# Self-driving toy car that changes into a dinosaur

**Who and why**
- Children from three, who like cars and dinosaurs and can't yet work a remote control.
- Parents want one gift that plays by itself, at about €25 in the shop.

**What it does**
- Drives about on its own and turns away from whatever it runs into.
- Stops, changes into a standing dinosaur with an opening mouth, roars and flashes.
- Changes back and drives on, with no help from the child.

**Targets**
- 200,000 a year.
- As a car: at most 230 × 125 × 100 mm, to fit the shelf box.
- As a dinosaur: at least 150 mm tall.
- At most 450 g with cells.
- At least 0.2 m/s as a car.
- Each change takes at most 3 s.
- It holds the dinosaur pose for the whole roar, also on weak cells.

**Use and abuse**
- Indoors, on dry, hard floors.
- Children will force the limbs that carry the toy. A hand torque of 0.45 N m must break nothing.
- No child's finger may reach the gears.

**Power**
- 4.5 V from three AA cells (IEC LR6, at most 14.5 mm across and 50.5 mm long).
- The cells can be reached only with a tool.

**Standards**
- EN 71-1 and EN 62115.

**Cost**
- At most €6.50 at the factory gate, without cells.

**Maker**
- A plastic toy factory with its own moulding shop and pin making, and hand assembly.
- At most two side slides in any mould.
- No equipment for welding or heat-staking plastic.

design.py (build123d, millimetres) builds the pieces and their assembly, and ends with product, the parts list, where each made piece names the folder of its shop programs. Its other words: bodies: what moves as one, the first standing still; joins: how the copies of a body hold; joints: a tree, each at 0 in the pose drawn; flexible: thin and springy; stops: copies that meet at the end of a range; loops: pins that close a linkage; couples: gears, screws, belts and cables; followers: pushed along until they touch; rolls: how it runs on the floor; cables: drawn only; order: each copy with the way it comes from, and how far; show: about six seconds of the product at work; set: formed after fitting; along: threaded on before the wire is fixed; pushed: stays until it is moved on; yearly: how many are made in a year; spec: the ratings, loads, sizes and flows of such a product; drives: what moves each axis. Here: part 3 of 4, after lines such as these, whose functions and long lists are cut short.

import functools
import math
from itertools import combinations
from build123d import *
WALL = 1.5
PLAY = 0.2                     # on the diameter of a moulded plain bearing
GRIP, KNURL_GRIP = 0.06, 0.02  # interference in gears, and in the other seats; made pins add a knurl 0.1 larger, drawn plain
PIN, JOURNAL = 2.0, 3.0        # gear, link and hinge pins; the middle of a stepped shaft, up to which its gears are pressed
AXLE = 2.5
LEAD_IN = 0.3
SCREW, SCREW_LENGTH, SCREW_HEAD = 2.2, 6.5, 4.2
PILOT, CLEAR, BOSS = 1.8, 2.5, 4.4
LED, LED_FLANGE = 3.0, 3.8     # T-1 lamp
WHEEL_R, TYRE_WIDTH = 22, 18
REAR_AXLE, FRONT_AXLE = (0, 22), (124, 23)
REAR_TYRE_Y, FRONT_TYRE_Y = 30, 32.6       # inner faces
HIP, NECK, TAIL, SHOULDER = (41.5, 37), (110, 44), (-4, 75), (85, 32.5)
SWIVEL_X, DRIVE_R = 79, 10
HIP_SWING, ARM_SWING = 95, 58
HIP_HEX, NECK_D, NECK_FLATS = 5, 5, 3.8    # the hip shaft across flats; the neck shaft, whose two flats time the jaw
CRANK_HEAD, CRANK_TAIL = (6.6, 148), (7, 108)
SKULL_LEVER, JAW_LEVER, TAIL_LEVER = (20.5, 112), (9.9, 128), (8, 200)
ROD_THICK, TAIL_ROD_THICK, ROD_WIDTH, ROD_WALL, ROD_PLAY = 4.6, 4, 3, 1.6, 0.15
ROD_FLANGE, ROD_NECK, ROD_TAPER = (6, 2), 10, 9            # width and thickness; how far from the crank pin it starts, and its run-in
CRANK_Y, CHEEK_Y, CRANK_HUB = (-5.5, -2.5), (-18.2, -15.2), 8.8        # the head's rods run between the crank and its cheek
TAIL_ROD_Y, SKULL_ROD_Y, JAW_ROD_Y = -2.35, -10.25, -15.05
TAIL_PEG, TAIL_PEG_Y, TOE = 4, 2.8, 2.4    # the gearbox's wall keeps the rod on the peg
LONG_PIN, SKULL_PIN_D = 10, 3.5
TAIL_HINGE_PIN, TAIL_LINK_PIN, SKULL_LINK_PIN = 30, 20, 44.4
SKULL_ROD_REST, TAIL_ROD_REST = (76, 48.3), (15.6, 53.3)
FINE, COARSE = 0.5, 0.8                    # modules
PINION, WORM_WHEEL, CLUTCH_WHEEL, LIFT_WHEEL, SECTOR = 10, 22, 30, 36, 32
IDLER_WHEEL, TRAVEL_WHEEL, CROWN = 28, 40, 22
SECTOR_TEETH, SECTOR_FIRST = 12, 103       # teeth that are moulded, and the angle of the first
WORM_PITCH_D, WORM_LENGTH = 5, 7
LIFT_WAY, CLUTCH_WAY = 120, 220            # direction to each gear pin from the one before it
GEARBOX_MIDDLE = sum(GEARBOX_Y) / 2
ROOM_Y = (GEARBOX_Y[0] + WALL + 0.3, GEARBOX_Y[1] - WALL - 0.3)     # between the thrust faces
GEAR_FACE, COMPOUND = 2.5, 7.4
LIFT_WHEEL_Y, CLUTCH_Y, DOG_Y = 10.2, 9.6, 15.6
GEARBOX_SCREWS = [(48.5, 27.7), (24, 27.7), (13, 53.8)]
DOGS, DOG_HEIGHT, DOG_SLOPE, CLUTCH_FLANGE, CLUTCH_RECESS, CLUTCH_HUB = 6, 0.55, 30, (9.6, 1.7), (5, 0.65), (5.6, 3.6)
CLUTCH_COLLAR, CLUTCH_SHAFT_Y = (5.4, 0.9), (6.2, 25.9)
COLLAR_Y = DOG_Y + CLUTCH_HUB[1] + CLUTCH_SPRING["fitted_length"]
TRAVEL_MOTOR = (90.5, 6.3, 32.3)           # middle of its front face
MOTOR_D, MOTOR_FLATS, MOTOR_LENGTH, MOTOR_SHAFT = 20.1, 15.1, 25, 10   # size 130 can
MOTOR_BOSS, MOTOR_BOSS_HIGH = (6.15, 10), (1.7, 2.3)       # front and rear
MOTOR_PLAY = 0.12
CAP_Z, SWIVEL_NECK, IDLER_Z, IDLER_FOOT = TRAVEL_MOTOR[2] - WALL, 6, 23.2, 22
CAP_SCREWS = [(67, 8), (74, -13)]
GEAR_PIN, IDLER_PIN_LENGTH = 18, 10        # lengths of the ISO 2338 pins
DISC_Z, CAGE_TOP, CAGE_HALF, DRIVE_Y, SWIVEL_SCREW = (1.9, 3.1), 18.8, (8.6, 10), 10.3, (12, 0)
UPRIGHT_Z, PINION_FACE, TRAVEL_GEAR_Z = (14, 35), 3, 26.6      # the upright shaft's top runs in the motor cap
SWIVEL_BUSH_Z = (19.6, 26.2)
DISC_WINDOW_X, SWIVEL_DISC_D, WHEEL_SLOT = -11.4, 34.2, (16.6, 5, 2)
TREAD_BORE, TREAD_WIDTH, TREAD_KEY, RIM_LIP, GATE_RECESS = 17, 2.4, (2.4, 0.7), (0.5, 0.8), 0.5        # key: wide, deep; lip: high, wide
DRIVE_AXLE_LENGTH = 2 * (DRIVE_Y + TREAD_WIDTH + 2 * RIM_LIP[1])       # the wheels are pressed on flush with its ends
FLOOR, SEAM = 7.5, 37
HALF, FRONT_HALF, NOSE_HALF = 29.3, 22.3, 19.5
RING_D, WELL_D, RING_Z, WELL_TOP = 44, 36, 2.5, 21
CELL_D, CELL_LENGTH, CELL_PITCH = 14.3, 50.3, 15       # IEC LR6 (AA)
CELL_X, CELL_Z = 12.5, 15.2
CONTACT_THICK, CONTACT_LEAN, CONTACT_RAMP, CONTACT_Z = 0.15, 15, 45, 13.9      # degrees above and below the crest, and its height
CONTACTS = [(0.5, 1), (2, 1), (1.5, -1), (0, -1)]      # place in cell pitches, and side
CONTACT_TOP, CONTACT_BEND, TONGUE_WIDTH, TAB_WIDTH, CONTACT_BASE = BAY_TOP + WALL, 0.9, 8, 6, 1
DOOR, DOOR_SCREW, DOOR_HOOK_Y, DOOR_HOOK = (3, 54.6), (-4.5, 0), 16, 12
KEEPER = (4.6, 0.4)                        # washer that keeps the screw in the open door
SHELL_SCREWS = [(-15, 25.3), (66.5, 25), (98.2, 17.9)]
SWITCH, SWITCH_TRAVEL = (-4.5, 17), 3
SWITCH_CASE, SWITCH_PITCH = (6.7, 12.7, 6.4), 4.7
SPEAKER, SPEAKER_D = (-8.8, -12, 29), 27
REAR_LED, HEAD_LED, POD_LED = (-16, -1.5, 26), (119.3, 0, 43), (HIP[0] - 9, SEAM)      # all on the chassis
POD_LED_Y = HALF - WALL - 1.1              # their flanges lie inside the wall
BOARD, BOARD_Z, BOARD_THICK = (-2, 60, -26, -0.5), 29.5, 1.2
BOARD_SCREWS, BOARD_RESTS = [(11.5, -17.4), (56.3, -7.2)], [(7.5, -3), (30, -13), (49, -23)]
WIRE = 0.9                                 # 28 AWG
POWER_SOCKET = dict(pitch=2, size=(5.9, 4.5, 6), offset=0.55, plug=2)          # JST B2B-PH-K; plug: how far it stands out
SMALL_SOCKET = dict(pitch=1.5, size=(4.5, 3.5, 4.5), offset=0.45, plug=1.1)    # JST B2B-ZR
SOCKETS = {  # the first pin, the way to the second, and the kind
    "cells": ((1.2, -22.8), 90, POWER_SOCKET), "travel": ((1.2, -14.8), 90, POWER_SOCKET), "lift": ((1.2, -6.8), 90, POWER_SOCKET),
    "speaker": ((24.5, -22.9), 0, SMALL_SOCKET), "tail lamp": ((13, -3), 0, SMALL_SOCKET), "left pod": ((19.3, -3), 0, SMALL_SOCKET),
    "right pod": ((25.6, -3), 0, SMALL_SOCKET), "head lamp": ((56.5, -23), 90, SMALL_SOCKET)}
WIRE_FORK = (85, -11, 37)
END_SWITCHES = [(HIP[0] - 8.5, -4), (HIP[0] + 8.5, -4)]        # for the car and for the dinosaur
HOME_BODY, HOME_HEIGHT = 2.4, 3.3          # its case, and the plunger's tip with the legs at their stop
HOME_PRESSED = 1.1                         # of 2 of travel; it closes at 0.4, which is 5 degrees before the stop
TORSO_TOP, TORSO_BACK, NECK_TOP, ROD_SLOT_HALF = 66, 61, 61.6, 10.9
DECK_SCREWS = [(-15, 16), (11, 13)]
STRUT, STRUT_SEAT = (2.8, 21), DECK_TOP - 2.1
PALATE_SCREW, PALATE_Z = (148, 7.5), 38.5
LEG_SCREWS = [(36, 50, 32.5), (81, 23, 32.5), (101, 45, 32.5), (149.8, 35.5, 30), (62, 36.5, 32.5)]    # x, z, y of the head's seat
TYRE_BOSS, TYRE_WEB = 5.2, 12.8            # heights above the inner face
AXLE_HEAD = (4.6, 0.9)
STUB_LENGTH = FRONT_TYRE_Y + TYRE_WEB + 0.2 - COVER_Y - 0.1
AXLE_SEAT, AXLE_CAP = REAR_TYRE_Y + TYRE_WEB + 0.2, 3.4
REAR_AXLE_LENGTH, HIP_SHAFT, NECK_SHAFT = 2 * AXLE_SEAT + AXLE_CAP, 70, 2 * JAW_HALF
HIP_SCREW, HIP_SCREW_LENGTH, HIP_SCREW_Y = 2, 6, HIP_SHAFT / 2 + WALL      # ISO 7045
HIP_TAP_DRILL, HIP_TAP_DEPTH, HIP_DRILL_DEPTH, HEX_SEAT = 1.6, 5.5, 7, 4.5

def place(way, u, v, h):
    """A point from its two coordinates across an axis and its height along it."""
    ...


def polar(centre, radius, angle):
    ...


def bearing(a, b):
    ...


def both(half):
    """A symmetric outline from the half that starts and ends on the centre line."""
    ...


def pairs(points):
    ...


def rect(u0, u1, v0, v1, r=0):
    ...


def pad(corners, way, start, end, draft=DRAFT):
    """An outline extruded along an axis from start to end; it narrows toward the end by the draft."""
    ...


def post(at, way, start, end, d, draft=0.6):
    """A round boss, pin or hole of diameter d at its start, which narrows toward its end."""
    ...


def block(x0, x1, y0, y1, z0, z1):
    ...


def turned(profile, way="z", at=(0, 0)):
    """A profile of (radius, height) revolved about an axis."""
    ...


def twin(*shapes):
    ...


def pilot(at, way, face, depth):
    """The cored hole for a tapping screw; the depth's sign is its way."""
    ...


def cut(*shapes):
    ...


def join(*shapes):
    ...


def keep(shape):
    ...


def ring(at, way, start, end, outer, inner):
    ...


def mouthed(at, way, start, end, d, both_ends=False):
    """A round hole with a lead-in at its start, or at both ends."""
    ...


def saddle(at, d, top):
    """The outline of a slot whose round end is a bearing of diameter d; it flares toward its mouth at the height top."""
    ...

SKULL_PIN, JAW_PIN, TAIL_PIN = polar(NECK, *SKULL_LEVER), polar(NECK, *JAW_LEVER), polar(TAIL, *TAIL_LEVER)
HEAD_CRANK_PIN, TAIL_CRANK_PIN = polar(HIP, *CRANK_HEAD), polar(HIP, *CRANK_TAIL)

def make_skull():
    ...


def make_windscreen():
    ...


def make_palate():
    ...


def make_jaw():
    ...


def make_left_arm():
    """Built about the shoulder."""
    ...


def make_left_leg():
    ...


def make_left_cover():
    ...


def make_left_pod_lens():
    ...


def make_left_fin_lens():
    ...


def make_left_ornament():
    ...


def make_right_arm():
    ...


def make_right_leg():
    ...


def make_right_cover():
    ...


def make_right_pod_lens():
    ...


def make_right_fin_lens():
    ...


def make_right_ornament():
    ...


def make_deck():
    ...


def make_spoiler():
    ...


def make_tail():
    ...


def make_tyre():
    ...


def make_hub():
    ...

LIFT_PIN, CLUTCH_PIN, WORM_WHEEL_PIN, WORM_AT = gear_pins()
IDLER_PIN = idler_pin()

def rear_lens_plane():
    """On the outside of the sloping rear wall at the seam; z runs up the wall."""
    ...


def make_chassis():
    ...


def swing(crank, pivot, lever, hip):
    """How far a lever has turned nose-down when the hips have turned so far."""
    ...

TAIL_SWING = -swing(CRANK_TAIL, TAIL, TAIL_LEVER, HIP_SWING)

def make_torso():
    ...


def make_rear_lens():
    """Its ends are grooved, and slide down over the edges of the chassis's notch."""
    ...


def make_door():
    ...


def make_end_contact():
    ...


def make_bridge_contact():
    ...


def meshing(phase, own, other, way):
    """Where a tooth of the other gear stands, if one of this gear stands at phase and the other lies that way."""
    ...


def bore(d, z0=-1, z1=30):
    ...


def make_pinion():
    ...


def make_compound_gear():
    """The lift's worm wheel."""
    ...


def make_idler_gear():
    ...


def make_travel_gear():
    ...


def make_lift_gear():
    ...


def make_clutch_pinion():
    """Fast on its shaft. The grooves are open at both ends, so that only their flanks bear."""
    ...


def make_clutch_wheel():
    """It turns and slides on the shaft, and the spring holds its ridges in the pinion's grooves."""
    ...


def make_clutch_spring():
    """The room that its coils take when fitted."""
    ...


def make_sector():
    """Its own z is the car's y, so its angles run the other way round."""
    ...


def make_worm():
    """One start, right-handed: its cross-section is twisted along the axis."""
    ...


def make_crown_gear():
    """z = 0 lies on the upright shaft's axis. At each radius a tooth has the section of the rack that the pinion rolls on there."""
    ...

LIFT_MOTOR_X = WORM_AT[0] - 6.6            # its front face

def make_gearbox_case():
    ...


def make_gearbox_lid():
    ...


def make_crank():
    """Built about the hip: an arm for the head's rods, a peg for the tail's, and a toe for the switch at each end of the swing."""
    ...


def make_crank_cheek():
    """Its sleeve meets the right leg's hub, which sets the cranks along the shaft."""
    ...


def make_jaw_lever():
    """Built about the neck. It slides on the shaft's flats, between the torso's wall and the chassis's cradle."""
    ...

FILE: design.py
def rod(length, pins, thick=ROD_THICK, collar=0.0):
    """pins: the diameters at the crank and at the far end. collar: the height of the eye at the crank."""
    width, flange = ROD_FLANGE
    with BuildPart() as link:
        add(pad(rect(0, length, -ROD_WIDTH / 2, ROD_WIDTH / 2), "z", 0, thick, 0.6))
        add([post((x, 0), "z", 0, thick, d + ROD_PLAY + 2 * ROD_WALL) for x, d in zip((0, length), pins)])
        add(pad(both([(ROD_NECK, 0), (ROD_NECK, 1), (ROD_NECK + ROD_TAPER, width / 2), (length - 4 - ROD_TAPER, width / 2), (length - 4, 1),
                      (length - 4, 0)]), "z", 0, flange, 0.6))
        if collar:
            join(post((0, 0), "z", thick, collar, pins[0] + 2 * ROD_WALL - 0.4))
        cut(*[mouthed((x, 0), "z", 0, high, d + ROD_PLAY, True) for x, d, high in zip((0, length), pins, (collar or thick, thick))])
    return link.part


def make_skull_rod():
    return rod(math.dist(HEAD_CRANK_PIN, SKULL_PIN), (JOURNAL, SKULL_PIN_D))


def make_jaw_rod():
    return rod(math.dist(HEAD_CRANK_PIN, JAW_PIN), (JOURNAL, AXLE))


def make_tail_rod():
    return rod(math.dist(TAIL_CRANK_PIN, TAIL_PIN), (TAIL_PEG, PIN), TAIL_ROD_THICK, TAIL_PEG_Y - TAIL_ROD_Y)


# ================================================================ swivelling drive, built about its upright axis
def cage_room():
    return pad(rect(-CAGE_HALF[0] + 1.3, CAGE_HALF[0] - 1.3, -CAGE_HALF[1] + 1.3, CAGE_HALF[1] - 1.3, 1), "z", DISC_Z[1] - 3,
               CAGE_TOP - WALL, 0.6)


def axle_slot():
    return pad(saddle((0, DRIVE_R), PIN + PLAY, 0), "y", -15, 15, 0)


@functools.cache
def make_swivel_cage():
    with BuildPart() as cage:
        add(pad(rect(-CAGE_HALF[0], CAGE_HALF[0], -CAGE_HALF[1], CAGE_HALF[1], 2), "z", DISC_Z[1], CAGE_TOP, 0.6))
        r, top = SWIVEL_NECK / 2, TRAVEL_GEAR_Z - 0.2
        join(post((0, 0), "z", CAGE_TOP - 0.5, SWIVEL_BUSH_Z[0] - 0.05, 8.4),
             turned([(0, CAGE_TOP), (r, CAGE_TOP), (r, top - LEAD_IN), (r - LEAD_IN, top), (0, top)]))
        join(post(SWIVEL_SCREW, "z", DISC_Z[1] + 2, 12.2, BOSS + 0.2),
             pad(rect(CAGE_HALF[0] - 1, SWIVEL_SCREW[0], -0.6, 0.6), "z", DISC_Z[1] + 2, 11, 0.6))
        cut(cage_room(), axle_slot(), bore(JOURNAL + 0.1, 10), pilot(SWIVEL_SCREW, "z", DISC_Z[1] + 2, 5.9))
    return cage.part


@functools.cache
def make_swivel_disc():
    r = (PIN + PLAY) / 2
    with BuildPart() as disc:
        with BuildSketch(Plane.XY.offset(DISC_Z[0])):
            Circle(SWIVEL_DISC_D / 2)
            with Locations(pairs([(0, DRIVE_Y + RIM_LIP[1] + TREAD_WIDTH / 2)])):
                RectangleRounded(*WHEEL_SLOT, mode=Mode.SUBTRACT)
            with Locations((DISC_WINDOW_X, 0)):
                Rectangle(4.4, 7, mode=Mode.SUBTRACT)
        extrude(amount=DISC_Z[1] - DISC_Z[0])
        # posts that close the axle's slots, and the cup for the screw's head
        join(*twin(pad(rect(-r - 0.05, r + 0.05, CAGE_HALF[1] - 1.4, CAGE_HALF[1] - 0.1), "z", DISC_Z[1] - 0.5, DRIVE_R - r, 0.5)))
        join(post(SWIVEL_SCREW, "z", DISC_Z[1] - 0.5, DISC_Z[1] + 2, 6.7))
        cut(post(SWIVEL_SCREW, "z", 0, DISC_Z[1] + 0.8, SCREW_HEAD + 0.4, 0), post(SWIVEL_SCREW, "z", 0, 10, CLEAR, 0))
    return disc.part


def tread_keys(z0, z1):
    (width, deep), r = TREAD_KEY, TREAD_BORE / 2
    return [block(side * (r - deep), side * (r + 0.3), -width / 2, width / 2, z0, z1) for side in (1, -1)]


def make_drive_wheel():
    """The tread lies in a groove between two lips, and two notches key it."""
    r, (high, lip) = TREAD_BORE / 2, RIM_LIP
    width = TREAD_WIDTH + 2 * lip
    with BuildPart() as wheel:
        add(turned([(0, 0), (r + high, 0), (r + high, lip), (r, lip), (r, width - lip), (r + high, width - lip), (r + high, width),
                    (r - 1.7, width), (r - 1.8, 1.7), (2.2, 1.7), (2.1, width), (0, width)]))
        # the recess keeps the gate's mark off the cage
        cut(mouthed((0, 0), "z", 0, width, PIN - GRIP), turned([(2.5, 0), (6.4, 0), (6.2, GATE_RECESS), (2.7, GATE_RECESS)]))
        cut(*tread_keys(lip, width - lip))
    return wheel.part


def make_tread():
    with BuildPart() as tread:
        add(ring((0, 0), "z", 0, TREAD_WIDTH, 2 * DRIVE_R, 0.97 * TREAD_BORE))
        chamfer(tread.edges().filter_by(GeomType.CIRCLE).group_by(SortBy.RADIUS)[-1], 0.5)
        join(*tread_keys(0, TREAD_WIDTH))
    return tread.part


@functools.cache
def make_motor_cap():
    x, y, z = TRAVEL_MOTOR
    rib = (MOTOR_FLATS + MOTOR_PLAY) / 2 + 0.6
    with BuildPart() as cap:
        add(pad([(62.5, 7, 2), (71.5, -16.2, 2), (85, -15.6, 2), (x + 9, -4, 2), (x + 9, 12.4, 1), (63, 12.4, 2)], "z", CAP_Z, z, 0))
        join(*[pad(rect(x + side * rib - 0.6, x + side * rib + 0.6, y - 5.8, y + 5.8), "z", z - 0.5, z + 9, 0.5) for side in (1, -1)])
        # top bearing of the upright shaft, a collar that pilots the cap on its first post, and the skull rod's rest
        rest_x, rest_z = SKULL_ROD_REST
        join(post((SWIVEL_X, 0), "z", z - 0.5, UPRIGHT_Z[1], 4.8), ring(CAP_SCREWS[0], "z", CAP_Z - 1.2, CAP_Z + 0.5, 6.8, BOSS + 0.12),
             pad(rect(rest_x - 0.9, rest_x + 0.9, SKULL_ROD_Y + 0.3, SKULL_ROD_Y + ROD_THICK), "z", z - 0.5, rest_z, 0.55))
        cut(mouthed((SWIVEL_X, 0), "z", CAP_Z, 40, PIN + 0.1))
        # fork that keeps the leads under the rods
        fork_x, fork_y, fork_z = WIRE_FORK
        join(pad(rect(fork_x - 0.7, fork_x + 0.7, fork_y - 2.4, fork_y + 2.4), "z", z - 0.5, fork_z + 1.3, 0.6))
        cut(pad(rect(fork_x - 2, fork_x + 2, fork_y - WIRE, fork_y + WIRE), "z", fork_z - WIRE / 2, fork_z + 2, -0.6))
        cut(post((x, y), "z", 25, 40, MOTOR_BOSS[0] + MOTOR_PLAY, 0), post(IDLER_PIN, "z", 25, 40, PIN + 0.04, 0),
            *[post(at, "z", 25, 40, CLEAR, 0) for at in CAP_SCREWS])
    return cap.part


# ================================================================ steel pins, shafts and the board
def headed_profile(d, length, head):
    """From the tip to the crown; z = 0 is under the head."""
    r, rim, high = d / 2, head[0] / 2, head[1]
    return [(0, -length), (r - LEAD_IN, -length), (r, 0.4 - length), (r, 0), (rim, 0), (rim, high - 0.25), (rim - 0.25, high), (0, high)]


def headed(d, length, head):
    with BuildPart() as pin:
        with BuildSketch(Plane.XZ):
            Polygon(*headed_profile(d, length, head), align=None)
        revolve(axis=Axis.Z)
    return pin.part


def make_long_pin():
    return headed(AXLE, LONG_PIN, AXLE_HEAD)


def stepped_profile(steps):
    """From (diameter, end) of each length; z = 0 is the first end, and both ends are pointed."""
    points, z = [], 0
    for d, end in steps:
        points, z = [*points, (d / 2, z), (d / 2, end)], end
    first, last = points[0][0], points[-1][0]
    return [(0, 0), (first - LEAD_IN, 0), (first, LEAD_IN), *points[1:-1], (last, z - LEAD_IN), (last - LEAD_IN, z), (0, z)]


def stepped(steps):
    with BuildPart() as shaft:
        with BuildSketch(Plane.XZ):
            Polygon(*stepped_profile(steps), align=None)
        revolve(axis=Axis.Z)
    return shaft.part


def measured_from(start, *steps):
    return [(d, end - start) for d, end in steps]


CRANK_PIN = measured_from(CHEEK_Y[0], (PIN, CHEEK_Y[1]), (JOURNAL, CRANK_Y[0]), (PIN, CRANK_Y[1]))
GEAR_SHAFT = measured_from(UPRIGHT_Z[0], (PIN, UPRIGHT_Z[0] + PINION_FACE), (JOURNAL, TRAVEL_GEAR_Z), (PIN, UPRIGHT_Z[1]))
CLUTCH_SHAFT = measured_from(CLUTCH_SHAFT_Y[0], (PIN, DOG_Y - CLUTCH_RECESS[1]), (JOURNAL, COLLAR_Y),
                             (CLUTCH_COLLAR[0], COLLAR_Y + CLUTCH_COLLAR[1]), (PIN, CLUTCH_SHAFT_Y[1]))


def make_crank_pin():
    return stepped(CRANK_PIN)


def make_gear_shaft():
    return stepped(GEAR_SHAFT)


def make_clutch_shaft():
    return stepped(CLUTCH_SHAFT)


def make_drive_axle():
    return dowel(DRIVE_AXLE_LENGTH)


def make_tail_hinge_pin():
    return dowel(TAIL_HINGE_PIN)


def make_tail_link_pin():
    return dowel(TAIL_LINK_PIN)


def make_skull_link_pin():
    return dowel(SKULL_LINK_PIN, SKULL_PIN_D)


def make_stub_axle():
    return headed(AXLE, STUB_LENGTH, AXLE_HEAD)


def make_rear_axle():
    return headed(AXLE, REAR_AXLE_LENGTH, AXLE_HEAD)


def make_axle_cap():
    with BuildPart() as cap:
        add(turned([(AXLE / 2 + 0.25, 0), (2.7, 0), (2.55, AXLE_CAP), ((AXLE - GRIP) / 2, AXLE_CAP), ((AXLE - GRIP) / 2, 0.3)]))
    return cap.part


def make_hip_shaft():
    r, end = HIP_HEX / 2 - LEAD_IN, HIP_SHAFT / 2
    with BuildPart() as shaft:
        with BuildSketch():
            RegularPolygon(HIP_HEX / 2, 6, major_radius=False)
        extrude(amount=end, both=True)
        keep(turned([(0, -end), (r, -end), (r + 1, 1 - end), (r + 1, end - 1), (r, end), (0, end)]))
        # tapped at both ends for the hip screws
        hole = [(0, 0), (HIP_SCREW / 2, 0), (HIP_SCREW / 2, HIP_TAP_DEPTH), (HIP_TAP_DRILL / 2, HIP_TAP_DEPTH),
                (HIP_TAP_DRILL / 2, HIP_DRILL_DEPTH), (0, HIP_DRILL_DEPTH + 0.3 * HIP_TAP_DRILL)]
        cut(*[turned([(radius, side * (end - depth)) for radius, depth in hole]) for side in (1, -1)])
    return shaft.part


def make_neck_shaft():
    with BuildPart() as shaft:
        add(dowel(NECK_SHAFT, NECK_D))
        keep(block(-NECK_D, NECK_D, -NECK_FLATS / 2, NECK_FLATS / 2, 0, NECK_SHAFT))
    return shaft.part


def make_board():
    """Its origin is the rear right corner of the underside."""
    x0, x1, y0, y1 = BOARD
    with BuildPart() as board:
        with BuildSketch():
            Rectangle(x1 - x0, y1 - y0, align=Align.MIN)
            with Locations([(x - x0, y - y0) for x, y in BOARD_SCREWS]):
                Circle(CLEAR / 2, mode=Mode.SUBTRACT)
        extrude(amount=BOARD_THICK)
    return board.part


# ================================================================ bought parts
def make_screw():
    with BuildPart() as screw:
        add(turned([(0, -SCREW_LENGTH), (0.2, -SCREW_LENGTH), (SCREW / 2, 1.75 - SCREW_LENGTH), (SCREW / 2, 0), (SCREW_HEAD / 2, 0),
                    (SCREW_HEAD / 2, 1.05), (1.4, 1.8), (0, 1.8)]))
        with BuildSketch(Plane.XY.offset(1.8)):
            Rectangle(2.2, 0.5)
            Rectangle(0.5, 2.2)
        extrude(amount=-0.9, mode=Mode.SUBTRACT)
    return screw.part


def make_hip_screw():
    r, tip = HIP_SCREW / 2, -HIP_SCREW_LENGTH
    with BuildPart() as screw:
        add(turned([(0, tip), (r - 0.24, tip), (r, tip + 0.24), (r, 0), (2, 0), (2, 0.72), (1.2, 1.6), (0, 1.6)]))
        with BuildSketch(Plane.XY.offset(1.6)):
            Rectangle(2, 0.45)
            Rectangle(0.45, 2)
        extrude(amount=-0.9, mode=Mode.SUBTRACT)
    return screw.part


def make_keeper():
    with BuildPart() as washer:
        add(ring((0, 0), "z", 0, KEEPER[1], KEEPER[0], SCREW))
    return washer.part


def dowel(length, d=PIN):
    with BuildPart() as pin:
        Cylinder(d / 2, length, align=(Align.CENTER, Align.CENTER, Align.MIN))
        chamfer(pin.edges().filter_by(GeomType.CIRCLE), LEAD_IN)
    return pin.part


def make_motor_can():
    """The shaft points to +z from the front face; the terminals stand on the flat toward +y."""
    with BuildPart() as can:
        with BuildSketch():
            Circle(MOTOR_D / 2)
            Rectangle(MOTOR_D, MOTOR_FLATS, mode=Mode.INTERSECT)
        extrude(amount=-MOTOR_LENGTH)
        join(bore(MOTOR_BOSS[0], 0, MOTOR_BOSS_HIGH[0]), bore(MOTOR_BOSS[1], -MOTOR_LENGTH - MOTOR_BOSS_HIGH[1], -MOTOR_LENGTH))
        join(block(-4.25, 4.25, MOTOR_FLATS / 2 - 1, MOTOR_FLATS / 2 + 1.4, 1.3 - MOTOR_LENGTH, 4.6 - MOTOR_LENGTH))
        cut(bore(PIN + 0.06, -30, 5), bore(13, 4 - MOTOR_LENGTH, -2))
    return can.part


def make_motor_rotor():
    with BuildPart() as rotor:
        add(bore(PIN, -MOTOR_LENGTH - MOTOR_BOSS_HIGH[1], MOTOR_SHAFT))
        chamfer(rotor.edges().sort_by(Axis.Z)[-1], LEAD_IN)
        add(bore(12.4, 4.1 - MOTOR_LENGTH, -2.1))
    return rotor.part


def make_cell():
    with BuildPart() as cell:
        r = CELL_D / 2
        add(turned([(0, 0), (r - 0.4, 0), (r, 0.5), (r, 48.6), (r - 0.4, 49.1), (2.55, 49.1), (2.55, CELL_LENGTH), (0, CELL_LENGTH)]))
    return cell.part


def make_lamp():
    with BuildPart() as lamp:
        add(turned([(0, 0), (LED_FLANGE / 2, 0), (LED_FLANGE / 2, 1), (LED / 2, 1), (LED / 2, 3.66), (0, 3.66)]))
        with Locations((0, 0, 3.66)):
            Sphere(LED / 2 - 0.01)
        add([block(-0.25, 0.25, y - 0.25, y + 0.25, -4, 0) for y in (-1.25, 1.25)])
    return lamp.part


def make_speaker():
    with BuildPart() as speaker:
        r = SPEAKER_D / 2
        add(turned([(0, -0.8), (r - 1.5, -0.2), (r - 1.5, 0), (r, 0), (r, -2.4), (6.5, -2.4), (6.5, -5.4), (0, -5.4)]))
    return speaker.part


def make_switch_body():
    """It slides along its own x."""
    wide_y, long_x, high = SWITCH_CASE
    with BuildPart() as switch:
        add(block(-long_x / 2, long_x / 2, -wide_y / 2, wide_y / 2, 0, high))
        cut(block(-2 - SWITCH_TRAVEL / 2, 2 + SWITCH_TRAVEL / 2, -2.55, 2.55, 0.5, 2.6), block(-3.5, 3.5, -2.05, 2.05, -1, 1))
        add([block(k * SWITCH_PITCH - 0.4, k * SWITCH_PITCH + 0.4, -0.6, 0.6, high, high + 3) for k in (-1, 0, 1)])
    return switch.part


def socket_room(kind, gap):
    """The plug's outline in its socket, with the key that lets it in one way only. The origin lies between the pins."""
    (long_x, wide_y, high), y = kind["size"], -kind["offset"]
    x, half = long_x / 2 - 0.5 - gap, wide_y / 2 - 0.5 - gap
    return block(-x, x, y - half, y + half, 1.2, high + 3).fuse(block(gap - 0.6, 0.6 - gap, y, y + wide_y / 2, 2 + gap, high + 3))


def make_socket(kind):
    (long_x, wide_y, high), y = kind["size"], -kind["offset"]
    with BuildPart() as socket:
        add(block(-long_x / 2, long_x / 2, y - wide_y / 2, y + wide_y / 2, 0, high))
        cut(socket_room(kind, 0))
    return socket.part


def make_plug(kind):
    with BuildPart() as plug:
        add(socket_room(kind, -0.01))
        keep(block(-5, 5, -5, 5, 0, kind["size"][2] + kind["plug"]))
    return plug.part


def make_switch_slider():
    with BuildPart() as slider:
        add([block(-2, 2, -2.5, 2.5, 0.55, 2.55), block(-1.9, 1.9, -2, 2, -3.2, 0.55)])
    return slider.part


def make_home_switch():
    with BuildPart() as switch:
        add(block(-2, 2, -1.5, 1.5, 0, HOME_BODY))
        cut(bore(1.7, 0.1))
    return switch.part


def make_home_plunger():
    with BuildPart() as plunger:
        add(bore(1.6, HOME_HEIGHT - HOME_BODY + 0.1, HOME_HEIGHT))
    return plunger.part


# ================================================================ places
def across(at, y, turn=0.0, way=1):
    """Own z along the car's y (or against it), own x at that angle from forward toward up."""
    return Location(Plane((at[0], y, at[1]), x_dir=place("y", *polar((0, 0), 1, turn), 0), z_dir=(0, way, 0)))


def upright(at, z, turn=0.0):
    return Location((at[0], at[1], z), (0, 0, turn))


def hanging(at, z, turn=0.0):
    """Own z downward."""
    return Location(Plane((at[0], at[1], z), x_dir=(*polar((0, 0), 1, turn), 0), z_dir=(0, 0, -1)))


def about(at):
    return Location((at[0], 0, at[1]))


def lengthwise(x, turn=0.0):
    """On the lift motor's axis, own z forward; own x turned from up."""
    return Location(Plane((x, GEARBOX_MIDDLE, WORM_AT[1]), x_dir=(0, -math.sin(math.radians(turn)), math.cos(math.radians(turn))),
                          z_dir=(1, 0, 0)))


def pitch_at(hip):
    """How far the chassis has reared up, with the front wheels on the floor."""
    front = polar(HIP, math.dist(HIP, FRONT_AXLE), bearing(HIP, FRONT_AXLE) - hip)
    return max(0.0, -bearing(REAR_AXLE, front))


SWIVEL = (SWIVEL_X, 0)
LIFT_TURN = meshing(SECTOR_FIRST, SECTOR, PINION, LIFT_WAY)
CLUTCH_TURN = meshing(LIFT_TURN, LIFT_WHEEL, PINION, CLUTCH_WAY)
WORM_WHEEL_TURN = meshing(CLUTCH_TURN, CLUTCH_WHEEL, PINION, 180)
WORM_X = WORM_AT[0] - WORM_LENGTH / 2
WORM_TURN = -360 * (WORM_LENGTH / 2 / (math.pi * FINE) + (WORM_WHEEL_TURN + 90) * WORM_WHEEL / 360 + 0.5)
UPRIGHT_TURN = -90 + 180 / PINION
IDLER_TURN = meshing(0, TRAVEL_WHEEL, PINION, bearing(SWIVEL, IDLER_PIN))
MOTOR_TURN = meshing(IDLER_TURN, IDLER_WHEEL, PINION, bearing(IDLER_PIN, TRAVEL_MOTOR))
DRIVE_AXLE = (SWIVEL_X, DRIVE_R)
SIDES = (1, -1)
BOARD_TOP = BOARD_Z + BOARD_THICK


def socket_places(kind):
    return [upright(polar(at, kind["pitch"] / 2, way), BOARD_TOP, way) for at, way, other in SOCKETS.values() if other is kind]


if __name__ == "__main__":
    screw, tyre, hub, lamp, cell = make_screw(), make_tyre(), make_hub(), make_lamp(), make_cell()
    can, rotor, pinion = make_motor_can(), make_motor_rotor(), make_pinion()
    stub, hip_screw, gear_pin = make_stub_axle(), make_hip_screw(), dowel(GEAR_PIN)
    home_switch, plunger = make_home_switch(), make_home_plunger()
    power_socket, power_plug = make_socket(POWER_SOCKET), make_plug(POWER_SOCKET)
    small_socket, small_plug = make_socket(SMALL_SOCKET), make_plug(SMALL_SOCKET)
    end_contact, bridge_contact, drive_wheel, tread = make_end_contact(), make_bridge_contact(), make_drive_wheel(), make_tread()
    wheels = [across(at, side * y, -90, side) for at, y in ((REAR_AXLE, REAR_TYRE_Y), (FRONT_AXLE, FRONT_TYRE_Y)) for side in SIDES]
    contacts = [upright((CELL_X + k * CELL_PITCH, 0), 0, 90 - 90 * side) for k, side in CONTACTS]
    here = Location()
    assembly = Compound(children=[
        here * make_chassis(),  # Chassis-1
        here * make_torso(),  # Torso-1
        here * make_door(),  # Battery door-1
        rear_lens_plane() * make_rear_lens(),  # Rear lens-1
        here * make_deck(),  # Deck-1
        here * make_spoiler(),  # Spoiler-1
        here * make_tail(),  # Tail-1
        here * make_skull(),  # Skull-1
        here * make_windscreen(),  # Windscreen-1
        here * make_palate(),  # Palate-1
        here * make_jaw(),  # Lower jaw-1
        about(SHOULDER) * make_left_arm(),  # Left arm-1
        about(SHOULDER) * make_right_arm(),  # Right arm-1
        here * make_left_leg(),  # Left leg-1
        here * make_right_leg(),  # Right leg-1
        here * make_left_cover(),  # Left leg cover-1
        here * make_right_cover(),  # Right leg cover-1
        here * make_left_pod_lens(),  # Left pod lens-1
        here * make_right_pod_lens(),  # Right pod lens-1
        here * make_left_fin_lens(),  # Left fin lens-1
        here * make_right_fin_lens(),  # Right fin lens-1
        here * make_left_ornament(),  # Left ornament-1
        here * make_right_ornament(),  # Right ornament-1
        *[at * tyre for at in wheels],  # Road wheel
        *[at * hub for at in wheels],  # Hub face
        across(REAR_AXLE, AXLE_SEAT) * make_rear_axle(),  # Rear axle-1
        across(REAR_AXLE, -AXLE_SEAT, 0, -1) * make_axle_cap(),  # Axle cap-1
        *[across(FRONT_AXLE, side * (FRONT_TYRE_Y + TYRE_WEB + 0.2), 0, side) * stub for side in SIDES],  # Stub axle
        here * make_gearbox_case(),  # Gearbox case-1
        here * make_gearbox_lid(),  # Gearbox lid-1
        across(HIP, 0) * make_hip_shaft(),  # Hip shaft-1
        across(HIP, 0) * make_sector(),  # Sector gear-1
        across(LIFT_PIN, ROOM_Y[0], LIFT_TURN) * make_lift_gear(),  # Lift gear-1
        across(CLUTCH_PIN, CLUTCH_Y, CLUTCH_TURN) * make_clutch_pinion(),  # Clutch pinion-1
        across(CLUTCH_PIN, DOG_Y, CLUTCH_TURN) * make_clutch_wheel(),  # Clutch gear-1
        across(CLUTCH_PIN, DOG_Y + CLUTCH_HUB[1]) * make_clutch_spring(),  # Clutch spring-1
        across(CLUTCH_PIN, CLUTCH_SHAFT_Y[0]) * make_clutch_shaft(),  # Clutch shaft-1
        across(WORM_WHEEL_PIN, GEARBOX_MIDDLE - GEAR_FACE / 2, WORM_WHEEL_TURN) * make_compound_gear(),  # Compound gear-1
        upright(IDLER_PIN, IDLER_Z, IDLER_TURN) * make_idler_gear(),  # Idler gear-1
        lengthwise(WORM_X, WORM_TURN) * make_worm(),  # Worm-1
        lengthwise(LIFT_MOTOR_X) * can,  # Motor can-1
        lengthwise(LIFT_MOTOR_X) * rotor,  # Motor rotor-1
        hanging(TRAVEL_MOTOR, TRAVEL_MOTOR[2], 90) * can,  # Motor can-2
        hanging(TRAVEL_MOTOR, TRAVEL_MOTOR[2], 90) * rotor,  # Motor rotor-2
        *[across(at, GEARBOX_MIDDLE - GEAR_PIN / 2) * gear_pin for at in (LIFT_PIN, WORM_WHEEL_PIN)],  # Gear pin
        upright(SWIVEL, UPRIGHT_Z[0]) * make_gear_shaft(),  # Gear shaft-1
        upright(IDLER_PIN, IDLER_FOOT) * dowel(IDLER_PIN_LENGTH),  # Idler pin-1
        upright(TRAVEL_MOTOR, TRAVEL_MOTOR[2] - MOTOR_SHAFT, MOTOR_TURN) * pinion,  # Pinion-1
        upright(SWIVEL, UPRIGHT_Z[0], UPRIGHT_TURN) * pinion,  # Pinion-2
        upright(SWIVEL, TRAVEL_GEAR_Z) * make_travel_gear(),  # Travel gear-1
        here * make_motor_cap(),  # Motor cap-1
        upright(SWIVEL, 0) * make_swivel_cage(),  # Swivel cage-1
        upright(SWIVEL, 0) * make_swivel_disc(),  # Swivel disc-1
        across(DRIVE_AXLE, 0, 90) * make_crown_gear(),  # Crown gear-1
        *[across(DRIVE_AXLE, side * DRIVE_Y, 0, side) * drive_wheel for side in SIDES],  # Drive wheel
        *[across(DRIVE_AXLE, side * (DRIVE_Y + RIM_LIP[1]), 0, side) * tread for side in SIDES],  # Tread
        across(DRIVE_AXLE, -DRIVE_AXLE_LENGTH / 2) * make_drive_axle(),  # Drive axle-1
        across(TAIL, -TAIL_HINGE_PIN / 2) * make_tail_hinge_pin(),  # Tail hinge pin-1
        about(HIP) * make_crank(),  # Crank-1
        about(HIP) * make_crank_cheek(),  # Crank cheek-1
        across(HEAD_CRANK_PIN, CHEEK_Y[0]) * make_crank_pin(),  # Crank pin-1
        about(NECK) * make_jaw_lever(),  # Jaw lever-1
        across(NECK, -NECK_SHAFT / 2) * make_neck_shaft(),  # Neck shaft-1
        across(HEAD_CRANK_PIN, SKULL_ROD_Y, bearing(HEAD_CRANK_PIN, SKULL_PIN)) * make_skull_rod(),  # Skull rod-1
        across(HEAD_CRANK_PIN, JAW_ROD_Y + ROD_THICK, bearing(HEAD_CRANK_PIN, JAW_PIN), -1) * make_jaw_rod(),  # Jaw rod-1
        across(TAIL_CRANK_PIN, TAIL_ROD_Y, bearing(TAIL_CRANK_PIN, TAIL_PIN)) * make_tail_rod(),  # Tail rod-1
        across(JAW_PIN, JAW_ROD_Y - 0.1, 0, -1) * make_long_pin(),  # Long pin-1
        across(TAIL_PIN, -TAIL_LINK_PIN / 2) * make_tail_link_pin(),  # Tail link pin-1
        across(SKULL_PIN, -SKULL_LINK_PIN / 2) * make_skull_link_pin(),  # Skull link pin-1
        *[across((CELL_X + k * CELL_PITCH, CELL_Z), -side * CELL_LENGTH / 2, 0, side) * cell for k, side in enumerate((1, -1, 1))],  # Cell
        *[at * bridge_contact for at in contacts[::2]],  # Bridge contact
        *[at * end_contact for at in contacts[1::2]],  # End contact
        upright((BOARD[0], BOARD[2]), BOARD_Z) * make_board(),  # Board-1
        *[upright(at, BOARD_TOP) * home_switch for at in END_SWITCHES],  # Home switch
        *[upright(at, BOARD_TOP + k * HOME_PRESSED) * plunger for k, at in enumerate(END_SWITCHES)],  # Home plunger
        *[at * power_socket for at in socket_places(POWER_SOCKET)],  # Power socket
        *[at * power_plug for at in socket_places(POWER_SOCKET)],  # Power plug
        *[at * small_socket for at in socket_places(SMALL_SOCKET)],  # Small socket
        *[at * small_plug for at in socket_places(SMALL_SOCKET)],  # Small plug
        upright(SWITCH, FLOOR + WALL, 90) * make_switch_body(),  # Power switch-1
        upright((SWITCH[0], SWITCH[1] - SWITCH_TRAVEL / 2), FLOOR + WALL, 90) * make_switch_slider(),  # Switch slider-1
        Location(Plane(SPEAKER, z_dir=(1, 0, 0))) * make_speaker(),  # Speaker-1
        upright(REAR_LED, REAR_LED[2], 90) * lamp,  # LED-1
        upright(HEAD_LED, HEAD_LED[2], 90) * lamp,  # LED-2
        *[across(POD_LED, side * POD_LED_Y, 90, side) * lamp for side in SIDES],  # LED
        *[hanging(at, SEAM - WALL) * screw for at in pairs(SHELL_SCREWS)],  # Shell screw
        *[hanging(at, TORSO_BACK - WALL) * screw for at in pairs(DECK_SCREWS)],  # Deck screw
        *[hanging(at, STRUT_SEAT) * screw for at in pairs([STRUT])],  # Spoiler screw
        *[hanging(at, PALATE_Z) * screw for at in pairs([PALATE_SCREW])],  # Head screw
        *[across((x, z), side * seat, 0, -side) * screw for side in SIDES for x, z, seat in LEG_SCREWS],  # Leg screw
        *[across(at, GEARBOX_MIDDLE + WALL) * screw for at in GEARBOX_SCREWS],  # Gearbox screw
        *[upright(at, TRAVEL_MOTOR[2]) * screw for at in CAP_SCREWS],  # Cap screw
        *[upright(at, BOARD_TOP) * screw for at in BOARD_SCREWS],  # Board screw
        hanging((SWIVEL_X + SWIVEL_SCREW[0], 0), DISC_Z[1] + 0.8) * screw,  # Swivel screw-1
        hanging(DOOR_SCREW, FLOOR - WALL) * screw,  # Door screw-1
        hanging(DOOR_SCREW, FLOOR) * make_keeper(),  # Retaining washer-1
        *[across(HIP, side * HIP_SCREW_Y, 0, side) * hip_screw for side in SIDES],  # Hip screw
    ])


# ================================================================ product
GREEN, RED, BLACK, WHITE = "#8fe02a plastic", "#e8301c clear plastic", "black plastic", "#efece2 plastic"
UP, DOWN, LEFT, RIGHT, AHEAD = [0, 0, 1], [0, 0, -1], [0, 1, 0], [0, -1, 0], [1, 0, 0]
MOTOR = "brushed DC motor, size 130, 4.5 V, with 100 nF suppression capacitor"      # at 3 V: 8700 rpm free, 0.76 mN m at 6400
SLIDE_SWITCH = "slide switch SPDT 2 A, 12.7 x 6.7, with red slider"
DETECTOR = "SMD detector switch 4 x 3, sprung plunger with 2 of travel, 50 mA"
LIFT_RATIO = WORM_WHEEL * CLUTCH_WHEEL * LIFT_WHEEL * SECTOR / PINION ** 3
TRAVEL_RATIO = IDLER_WHEEL * TRAVEL_WHEEL / PINION ** 2


def made(material, finish, *names):
    return {name: {"folder": name.lower().replace(" ", "_"), "material": material, "finish": finish} for name in names}


def handed(*names):
    return [f"{side} {name}" for name in names for side in ("Left", "Right")]

def copies(name, first, last):
    return [f"{name}-{k}" for k in range(first, last + 1)]


def hinge(name, on, at, axis=LEFT, moves=None, **more):
    return {"name": name, "type": "hinge", "on": on, "moves": moves or name, "at": list(at), "axis": axis, **more}


def side_on(at, y=0.0):
    return [at[0], y, at[1]]


def put(what, way=None, travel=30):
    return {"put": [what] if isinstance(what, str) else what, **({"from": way, "travel": travel} if way else {})}


def leg_screws(k):
    return copies("Leg screw", (k - 1) * len(LEG_SCREWS) + 1, k * len(LEG_SCREWS))


def leg_copies(side, k):
    return [*(f"{side} {name}-1" for name in ("leg", "leg cover", "pod lens", "fin lens", "ornament")), f"Stub axle-{k}", f"Hip screw-{k}",
            *leg_screws(k)]


def leg_joins(side, k):
    leg, cover = f"{side} leg-1", f"{side} leg cover-1"
    return [[f"{side} pod lens-1", leg, "glue"], [f"{side} fin lens-1", leg, "glue"], [f"{side} ornament-1", leg, "glue"],
            [f"Stub axle-{k}", cover, "press"], ["Hip shaft-1", cover, "press"]]


def leg_steps(side, k, out, inward):
    return [{"group": f"{side} leg", "steps": [
                put(f"{side} leg-1"), put(f"{side} fin lens-1", inward, 20), put(f"{side} leg cover-1", inward),
                put(leg_screws(k), inward, 15), put(f"Road wheel-{k + 2}", out), put(f"Stub axle-{k}", out),
                put(f"Hub face-{k + 2}", out, 15), put(f"{side} ornament-1", out, 15)]},
            put(f"@{side} leg", out, 40), put(f"Hip screw-{k}", out, 25), put(f"{side} pod lens-1", out, 10)]


def wire(colour, *points):
    """A lead through points. All leads stay on the chassis: none crosses a joint."""
    spots = [Vector(*p) for p in points]
    ways = [(spots[min(k + 1, len(spots) - 1)] - spots[max(k - 1, 0)]).normalized() for k in range(len(spots))]
    return {"d": WIRE, "finish": f"{colour} plastic", "through": [["chassis", list(p), list(way)] for p, way in zip(spots, ways)]}


def plug_end(name, k):
    """Where a lead leaves its plug, and its first stretch upward."""
    at, way, kind = SOCKETS[name]
    top = BOARD_TOP + kind["size"][2] + kind["plug"]
    return [(*polar(at, k * kind["pitch"], way), top + rise) for rise in (0, 1.5)]


def leads(name, colours, route):
    """Both leads from a plug; route gives the way for s = -1 and s = 1."""
    return [wire(colour, *plug_end(name, k), *route(2 * k - 1)) for k, colour in enumerate(colours)]


def in_fork(s, layer):
    return [(WIRE_FORK[0] + x, WIRE_FORK[1] + s * WIRE / 2, WIRE_FORK[2] + layer * WIRE) for x in (-3, 3)]


def show():
    hips = [round(HIP_SWING * k / 6) for k in range(1, 7)]
    pose = lambda hip: {"move": {"hip": hip, "pitch": round(pitch_at(hip) + (0.6 if 0 < hip < HIP_SWING else 0), 1)}, "seconds": 0.35,
                        "steady": True}
    return [{"move": {"switch": SWITCH_TRAVEL}, "seconds": 0.2}, {"move": {"travel": 1800}, "seconds": 1},
            {"move": {"travel": 2160, "swivel": 360}, "seconds": 0.6},
            *map(pose, hips), {"light": True, "seconds": 0.8}, *map(pose, [*hips[-2::-1], 0])]


BOARD_SOCKETS, PLUGS = ([*copies(f"Power {name}", 1, 3), *copies(f"Small {name}", 1, 5)] for name in ("socket", "plug"))
TAB_Z_TOP, SWITCH_PIN_Z = CONTACT_TOP + CONTACT_THICK, FLOOR + WALL + SWITCH_CASE[2] + 2.4
LIFT_TERMINAL = (LIFT_MOTOR_X - MOTOR_LENGTH + 3, GEARBOX_MIDDLE - MOTOR_FLATS / 2 - 1.4, WORM_AT[1])
TRAVEL_TERMINAL = (TRAVEL_MOTOR[0] + MOTOR_FLATS / 2 + 1.4, TRAVEL_MOTOR[1], TRAVEL_MOTOR[2] + MOTOR_LENGTH - 3)

product = {
    "name": "Self-transforming dinosaur toy car",
    "yearly": 200000,
    "pieces": {
        **made("ABS", BLACK, "Chassis", "Torso", "Battery door", "Road wheel", "Gearbox case", "Gearbox lid", "Motor cap", "Swivel disc"),
        **made("ABS", GREEN, "Deck", "Spoiler", "Tail", "Skull", "Lower jaw", *handed("arm", "leg", "leg cover")),
        **made("PC", RED, "Windscreen", "Palate", "Rear lens", *handed("pod lens", "fin lens", "ornament")),
        **made("ABS", "silver paint", "Hub face"),
        **made("acetal (POM)", WHITE, "Sector gear", "Clutch pinion", "Clutch gear", "Worm", "Pinion", "Travel gear",
               "Crank", "Crank cheek", "Jaw lever", "Axle cap"),
        **made("PA6", WHITE, "Lift gear", "Compound gear", "Idler gear", "Crown gear"),
        **made("acetal (POM)", BLACK, "Skull rod", "Jaw rod", "Tail rod", "Drive wheel", "Swivel cage"),
        **made("TPE", "black rubber", "Tread"),
        **made("cold-heading steel C10C", "zinc steel", "Rear axle", "Stub axle", "Long pin", "Crank pin", "Gear shaft", "Clutch shaft",
               "Drive axle", "Neck shaft", "Tail hinge pin", "Tail link pin", "Skull link pin"),
        **made("mild steel S235", "zinc steel", "Hip shaft"),
        **made("spring steel", "steel", "Clutch spring"),
        **{name: {**piece, "flexible": True, "set": True}
           for name, piece in made("stainless spring steel 301", "nickel", "Bridge contact", "End contact").items()},
        **made("FR4", "green", "Board"),
        **{name: {"bought": f"ISO2338 2x{length}"}
           for name, length in (("Gear pin", GEAR_PIN), ("Idler pin", IDLER_PIN_LENGTH))},
        "Hip screw": {"bought": f"ISO7045 M{HIP_SCREW}x{HIP_SCREW_LENGTH}"},
        "Retaining washer": {"bought": "retaining washer for a 2.2 screw, 4.6 x 0.4", "material": "PA6", "finish": WHITE, "grams": 0.01},
        **{f"{name} screw": {"bought": "TAPPING 2.2x6.5"}
           for name in ("Shell", "Deck", "Spoiler", "Head", "Leg", "Gearbox", "Cap", "Board", "Swivel", "Door")},
        "Motor can": {"bought": MOTOR, "material": "steel", "finish": "zinc steel", "grams": 11},
        "Motor rotor": {"bought": MOTOR, "material": "steel", "finish": "steel", "grams": 6},
        "Cell": {"bought": "CELL AA", "grams": 23},
        "LED": {"bought": "LED 3"},
        "Speaker": {"bought": "mylar speaker 27 mm, 8 ohm 0.5 W", "material": "steel", "finish": "zinc steel", "grams": 5},
        "Power switch": {"bought": SLIDE_SWITCH, "material": "steel", "finish": "zinc steel", "grams": 1.2},
        "Switch slider": {"bought": SLIDE_SWITCH, "material": "ABS", "finish": "red plastic", "grams": 0.1},
        "Home switch": {"bought": DETECTOR, "material": "PA6", "finish": BLACK, "grams": 0.05},
        "Home plunger": {"bought": DETECTOR, "material": "PA6", "finish": WHITE, "grams": 0.01},
        **{name: {"bought": what, "material": "PA6", "finish": WHITE, "grams": grams} for name, what, grams in (
            ("Power socket", "JST B2B-PH-K socket, 2 poles, 2 A", 0.1), ("Power plug", "JST PHR-2 plug with crimped leads, 2 A", 0.1),
            ("Small socket", "JST B2B-ZR socket, 2 poles, 1 A", 0.06), ("Small plug", "JST ZHR-2 plug with crimped leads, 1 A", 0.05))}},
    "bodies": {
        "rear axle": ["Rear axle-1", "Axle cap-1"],
        "chassis": ["Chassis-1", "Torso-1", "Battery door-1", "Rear lens-1", "Deck-1", "Spoiler-1", "Gearbox case-1", "Gearbox lid-1",
                    "Motor cap-1", "Motor can-1", "Motor can-2",
                    "Gear pin-1", "Gear pin-2", "Idler pin-1", "Tail hinge pin-1", "Board-1", "Power switch-1",
                    "Speaker-1", "Door screw-1", "Retaining washer-1", *BOARD_SOCKETS, *PLUGS,
                    *(copy for name, count in (("Cell", 3), ("Bridge contact", 2), ("End contact", 2), ("Shell screw", 6),
                                               ("Deck screw", 4), ("Spoiler screw", 2), ("LED", 4), ("Home switch", 2),
                                               ("Gearbox screw", 3), ("Cap screw", 2), ("Board screw", 2))
                      for copy in copies(name, 1, count))],
        "legs": [*leg_copies("Left", 1), *leg_copies("Right", 2), "Hip shaft-1", "Sector gear-1", "Crank-1", "Crank cheek-1",
                 "Crank pin-1"],
        "skull": ["Skull-1", "Windscreen-1", "Palate-1", "Skull link pin-1", "Head screw-1", "Head screw-2"],
        "jaw": ["Lower jaw-1", "Neck shaft-1", "Jaw lever-1", "Long pin-1"],
        "tail": ["Tail-1", "Tail link pin-1"],
        "left arm": ["Left arm-1"], "right arm": ["Right arm-1"],
        "skull rod": ["Skull rod-1"], "jaw rod": ["Jaw rod-1"], "tail rod": ["Tail rod-1"],
        **{name: [f"Road wheel-{k}", f"Hub face-{k}"]
           for k, name in enumerate(("left rear wheel", "right rear wheel", "left front wheel", "right front wheel"), 1)},
        "lift gear": ["Lift gear-1"],
        "clutch": ["Clutch pinion-1", "Clutch gear-1", "Clutch spring-1", "Clutch shaft-1"],
        "worm wheel": ["Compound gear-1"],
        "lift rotor": ["Motor rotor-1", "Worm-1"],
        "swivel": ["Swivel cage-1", "Swivel disc-1", "Swivel screw-1"],
        "drive axle": ["Drive axle-1", "Crown gear-1", "Drive wheel-1", "Drive wheel-2", "Tread-1", "Tread-2"],
        "upright": ["Gear shaft-1", "Pinion-2", "Travel gear-1"],
        "idler": ["Idler gear-1"],
        "travel rotor": ["Motor rotor-2", "Pinion-1"],
        "switch": ["Switch slider-1"], "home plunger": ["Home plunger-1"], "top plunger": ["Home plunger-2"]},
    "joins": [
        *leg_joins("Left", 1), *leg_joins("Right", 2), ["Windscreen-1", "Skull-1", "glue"], ["Speaker-1", "Chassis-1", "glue"],
        ["Palate-1", "Skull-1", "glue"], *([f"Hub face-{k}", f"Road wheel-{k}", "glue"] for k in (1, 2, 3, 4)),
        *([lamp, "Chassis-1", "glue"] for lamp in copies("LED", 1, 4)),
        *([part, "Board-1", "solder"] for part in (*copies("Home switch", 1, 2), *BOARD_SOCKETS)),
        *([plug, socket, "press"] for plug, socket in zip(PLUGS, BOARD_SOCKETS)),
        # The contacts' tabs are folded over cold on the bay's roof; no plastic is staked
        *([f"{name} contact-{k}", "Chassis-1", "stake"] for name in ("Bridge", "End") for k in (1, 2)),
        *([a, b, "press"] for a, b in (
            ("Rear axle-1", "Axle cap-1"), ("Clutch shaft-1", "Clutch pinion-1"),
            ("Motor rotor-1", "Worm-1"), ("Hip shaft-1", "Sector gear-1"), ("Long pin-1", "Jaw lever-1"),
            *((a, b) for a in ("Hip shaft-1", "Crank pin-1") for b in ("Crank-1", "Crank cheek-1")),
            ("Neck shaft-1", "Lower jaw-1"), ("Tail link pin-1", "Tail-1"), ("Tail hinge pin-1", "Deck-1"), ("Motor rotor-2", "Pinion-1"),
            ("Gear shaft-1", "Pinion-2"), ("Gear shaft-1", "Travel gear-1"), ("Drive axle-1", "Crown gear-1"),
            *((a, f"Drive wheel-{k}") for k in (1, 2) for a in ("Drive axle-1", f"Tread-{k}"))))],
    "joints": [
        hinge("pitch", "rear axle", side_on(REAR_AXLE), RIGHT, "chassis", range=[0, round(pitch_at(HIP_SWING), 1)]),
        hinge("hip", "chassis", side_on(HIP), moves="legs", range=[0, HIP_SWING]),
        hinge("neck", "chassis", side_on(NECK), moves="skull", range=[0, swing(CRANK_HEAD, NECK, SKULL_LEVER, HIP_SWING)]),
        hinge("jaw", "chassis", side_on(NECK), range=[0, swing(CRANK_HEAD, NECK, JAW_LEVER, HIP_SWING)]),
        hinge("tail", "chassis", side_on(TAIL), RIGHT, range=[0, TAIL_SWING]),
        *(hinge(f"{name} arm", "chassis", side_on(SHOULDER, side * FRONT_HALF), range=[0, ARM_SWING])
          for name, side in zip(("left", "right"), SIDES)),
        hinge("skull rod", "legs", side_on(HEAD_CRANK_PIN, SKULL_ROD_Y + ROD_THICK / 2)),
        hinge("jaw rod", "legs", side_on(HEAD_CRANK_PIN, JAW_ROD_Y + ROD_THICK / 2)),
        hinge("tail rod", "legs", side_on(TAIL_CRANK_PIN)),
        *(hinge(f"{name} rear wheel", "rear axle", side_on(REAR_AXLE, side * (REAR_TYRE_Y + TYRE_WIDTH / 2)))
          for name, side in zip(("left", "right"), SIDES)),
        *(hinge(f"{name} front wheel", "legs", side_on(FRONT_AXLE, side * (FRONT_TYRE_Y + TYRE_WIDTH / 2)))
          for name, side in zip(("left", "right"), SIDES)),
        *(hinge(name, "chassis", side_on(at, GEARBOX_MIDDLE))
          for name, at in (("lift gear", LIFT_PIN), ("clutch", CLUTCH_PIN), ("worm wheel", WORM_WHEEL_PIN))),
        hinge("lift rotor", "chassis", (LIFT_MOTOR_X, GEARBOX_MIDDLE, WORM_AT[1]), AHEAD),
        # Bump and go: when the wheels are blocked, the pinion walks the crown gear round and the swivel steers.
        hinge("swivel", "chassis", (*SWIVEL, WELL_TOP), UP),
        hinge("drive axle", "swivel", side_on(DRIVE_AXLE)),
        hinge("travel", "chassis", (*SWIVEL, WELL_TOP), UP, "upright"),
        hinge("idler", "chassis", (*IDLER_PIN, IDLER_Z), UP),
        hinge("travel rotor", "chassis", TRAVEL_MOTOR, UP),
        {"name": "switch", "type": "slide", "on": "chassis", "moves": "switch", "at": [*SWITCH, FLOOR], "axis": LEFT,
         "range": [0, SWITCH_TRAVEL]},
        *({"name": name, "type": "slide", "on": "chassis", "moves": name, "at": [*at, BOARD_TOP + 1], "axis": UP,
           "range": [HOME_BODY - HOME_HEIGHT - out, HOME_PRESSED - out]}
          for name, at, out in zip(("home plunger", "top plunger"), END_SWITCHES, (0, HOME_PRESSED)))],
    "stops": [*({"joint": "hip", "at": end, "between": ["Sector gear-1", "Gearbox case-1"]} for end in (0, HIP_SWING)),
              {"joint": "tail", "at": TAIL_SWING, "between": ["Tail-1", "Torso-1"]}],
    "loops": [
        {"between": ["skull rod", "skull"], "at": side_on(SKULL_PIN, SKULL_ROD_Y + ROD_THICK / 2), "axis": LEFT},
        {"between": ["jaw rod", "jaw"], "at": side_on(JAW_PIN, JAW_ROD_Y + ROD_THICK / 2), "axis": LEFT},
        {"between": ["tail rod", "tail"], "at": side_on(TAIL_PIN), "axis": LEFT}],
    "couples": [
        {"follows": "lift gear", "drive": "hip", "ratio": -SECTOR / PINION, "between": ["Lift gear-1", "Sector gear-1"]},
        {"follows": "clutch", "drive": "lift gear", "ratio": -LIFT_WHEEL / PINION, "between": ["Clutch pinion-1", "Lift gear-1"]},
        {"follows": "worm wheel", "drive": "clutch", "ratio": -CLUTCH_WHEEL / PINION, "between": ["Compound gear-1", "Clutch gear-1"]},
        {"follows": "lift rotor", "drive": "worm wheel", "ratio": WORM_WHEEL, "between": ["Worm-1", "Compound gear-1"]},
        {"follows": "idler", "drive": "travel", "ratio": -TRAVEL_WHEEL / PINION, "between": ["Idler gear-1", "Travel gear-1"]},
        {"follows": "travel rotor", "drive": "idler", "ratio": -IDLER_WHEEL / PINION, "between": ["Pinion-1", "Idler gear-1"]}],
    "followers": [
        *({"joint": f"{side.lower()} arm", "between": [f"{side} arm-1", f"{side} leg cover-1"], "toward": 1} for side in ("Left", "Right")),
        {"joint": "home plunger", "between": ["Home plunger-1", "Crank-1"], "toward": 1},
        {"joint": "top plunger", "between": ["Home plunger-2", "Crank-1"], "toward": 1},
        # A gear mesh and a differential: the crown gear turns by 10/22 of what the upright pinion turns against the swivel
        {"joint": "drive axle", "between": ["Crown gear-1", "Pinion-2"], "pushed": True}],
    # Rated: 0.76 mN m at 6400 rpm through the gears, at 35% for the worm train and 80% for the travel; the clutch limits the lift's peak,
    # and the driver's 0.8 A (2.25 mN m) the travel's.
    "drives": [
        {"joint": "hip", "by": ["Motor can-1", "Motor rotor-1"], "rated": round(0.00076 * LIFT_RATIO * 0.35, 2), "peak": 0.33,
         "speed": round(6400 * 6 / LIFT_RATIO)},
        {"joint": "travel", "by": ["Motor can-2", "Motor rotor-2"], "rated": round(0.00076 * TRAVEL_RATIO * 0.8, 4), "peak": 0.02,
         "speed": round(6400 * 6 / TRAVEL_RATIO)}],
    # As a car it rides on the treads and the rear wheels, with the front wheels 1 mm clear; these carry it once the legs swing down.
    "rolls": {"along": AHEAD, "driven_by": "drive axle",
              "wheels": [["drive axle", "Tread-1"], ["left rear wheel", "Road wheel-1"], ["right rear wheel", "Road wheel-2"]]},
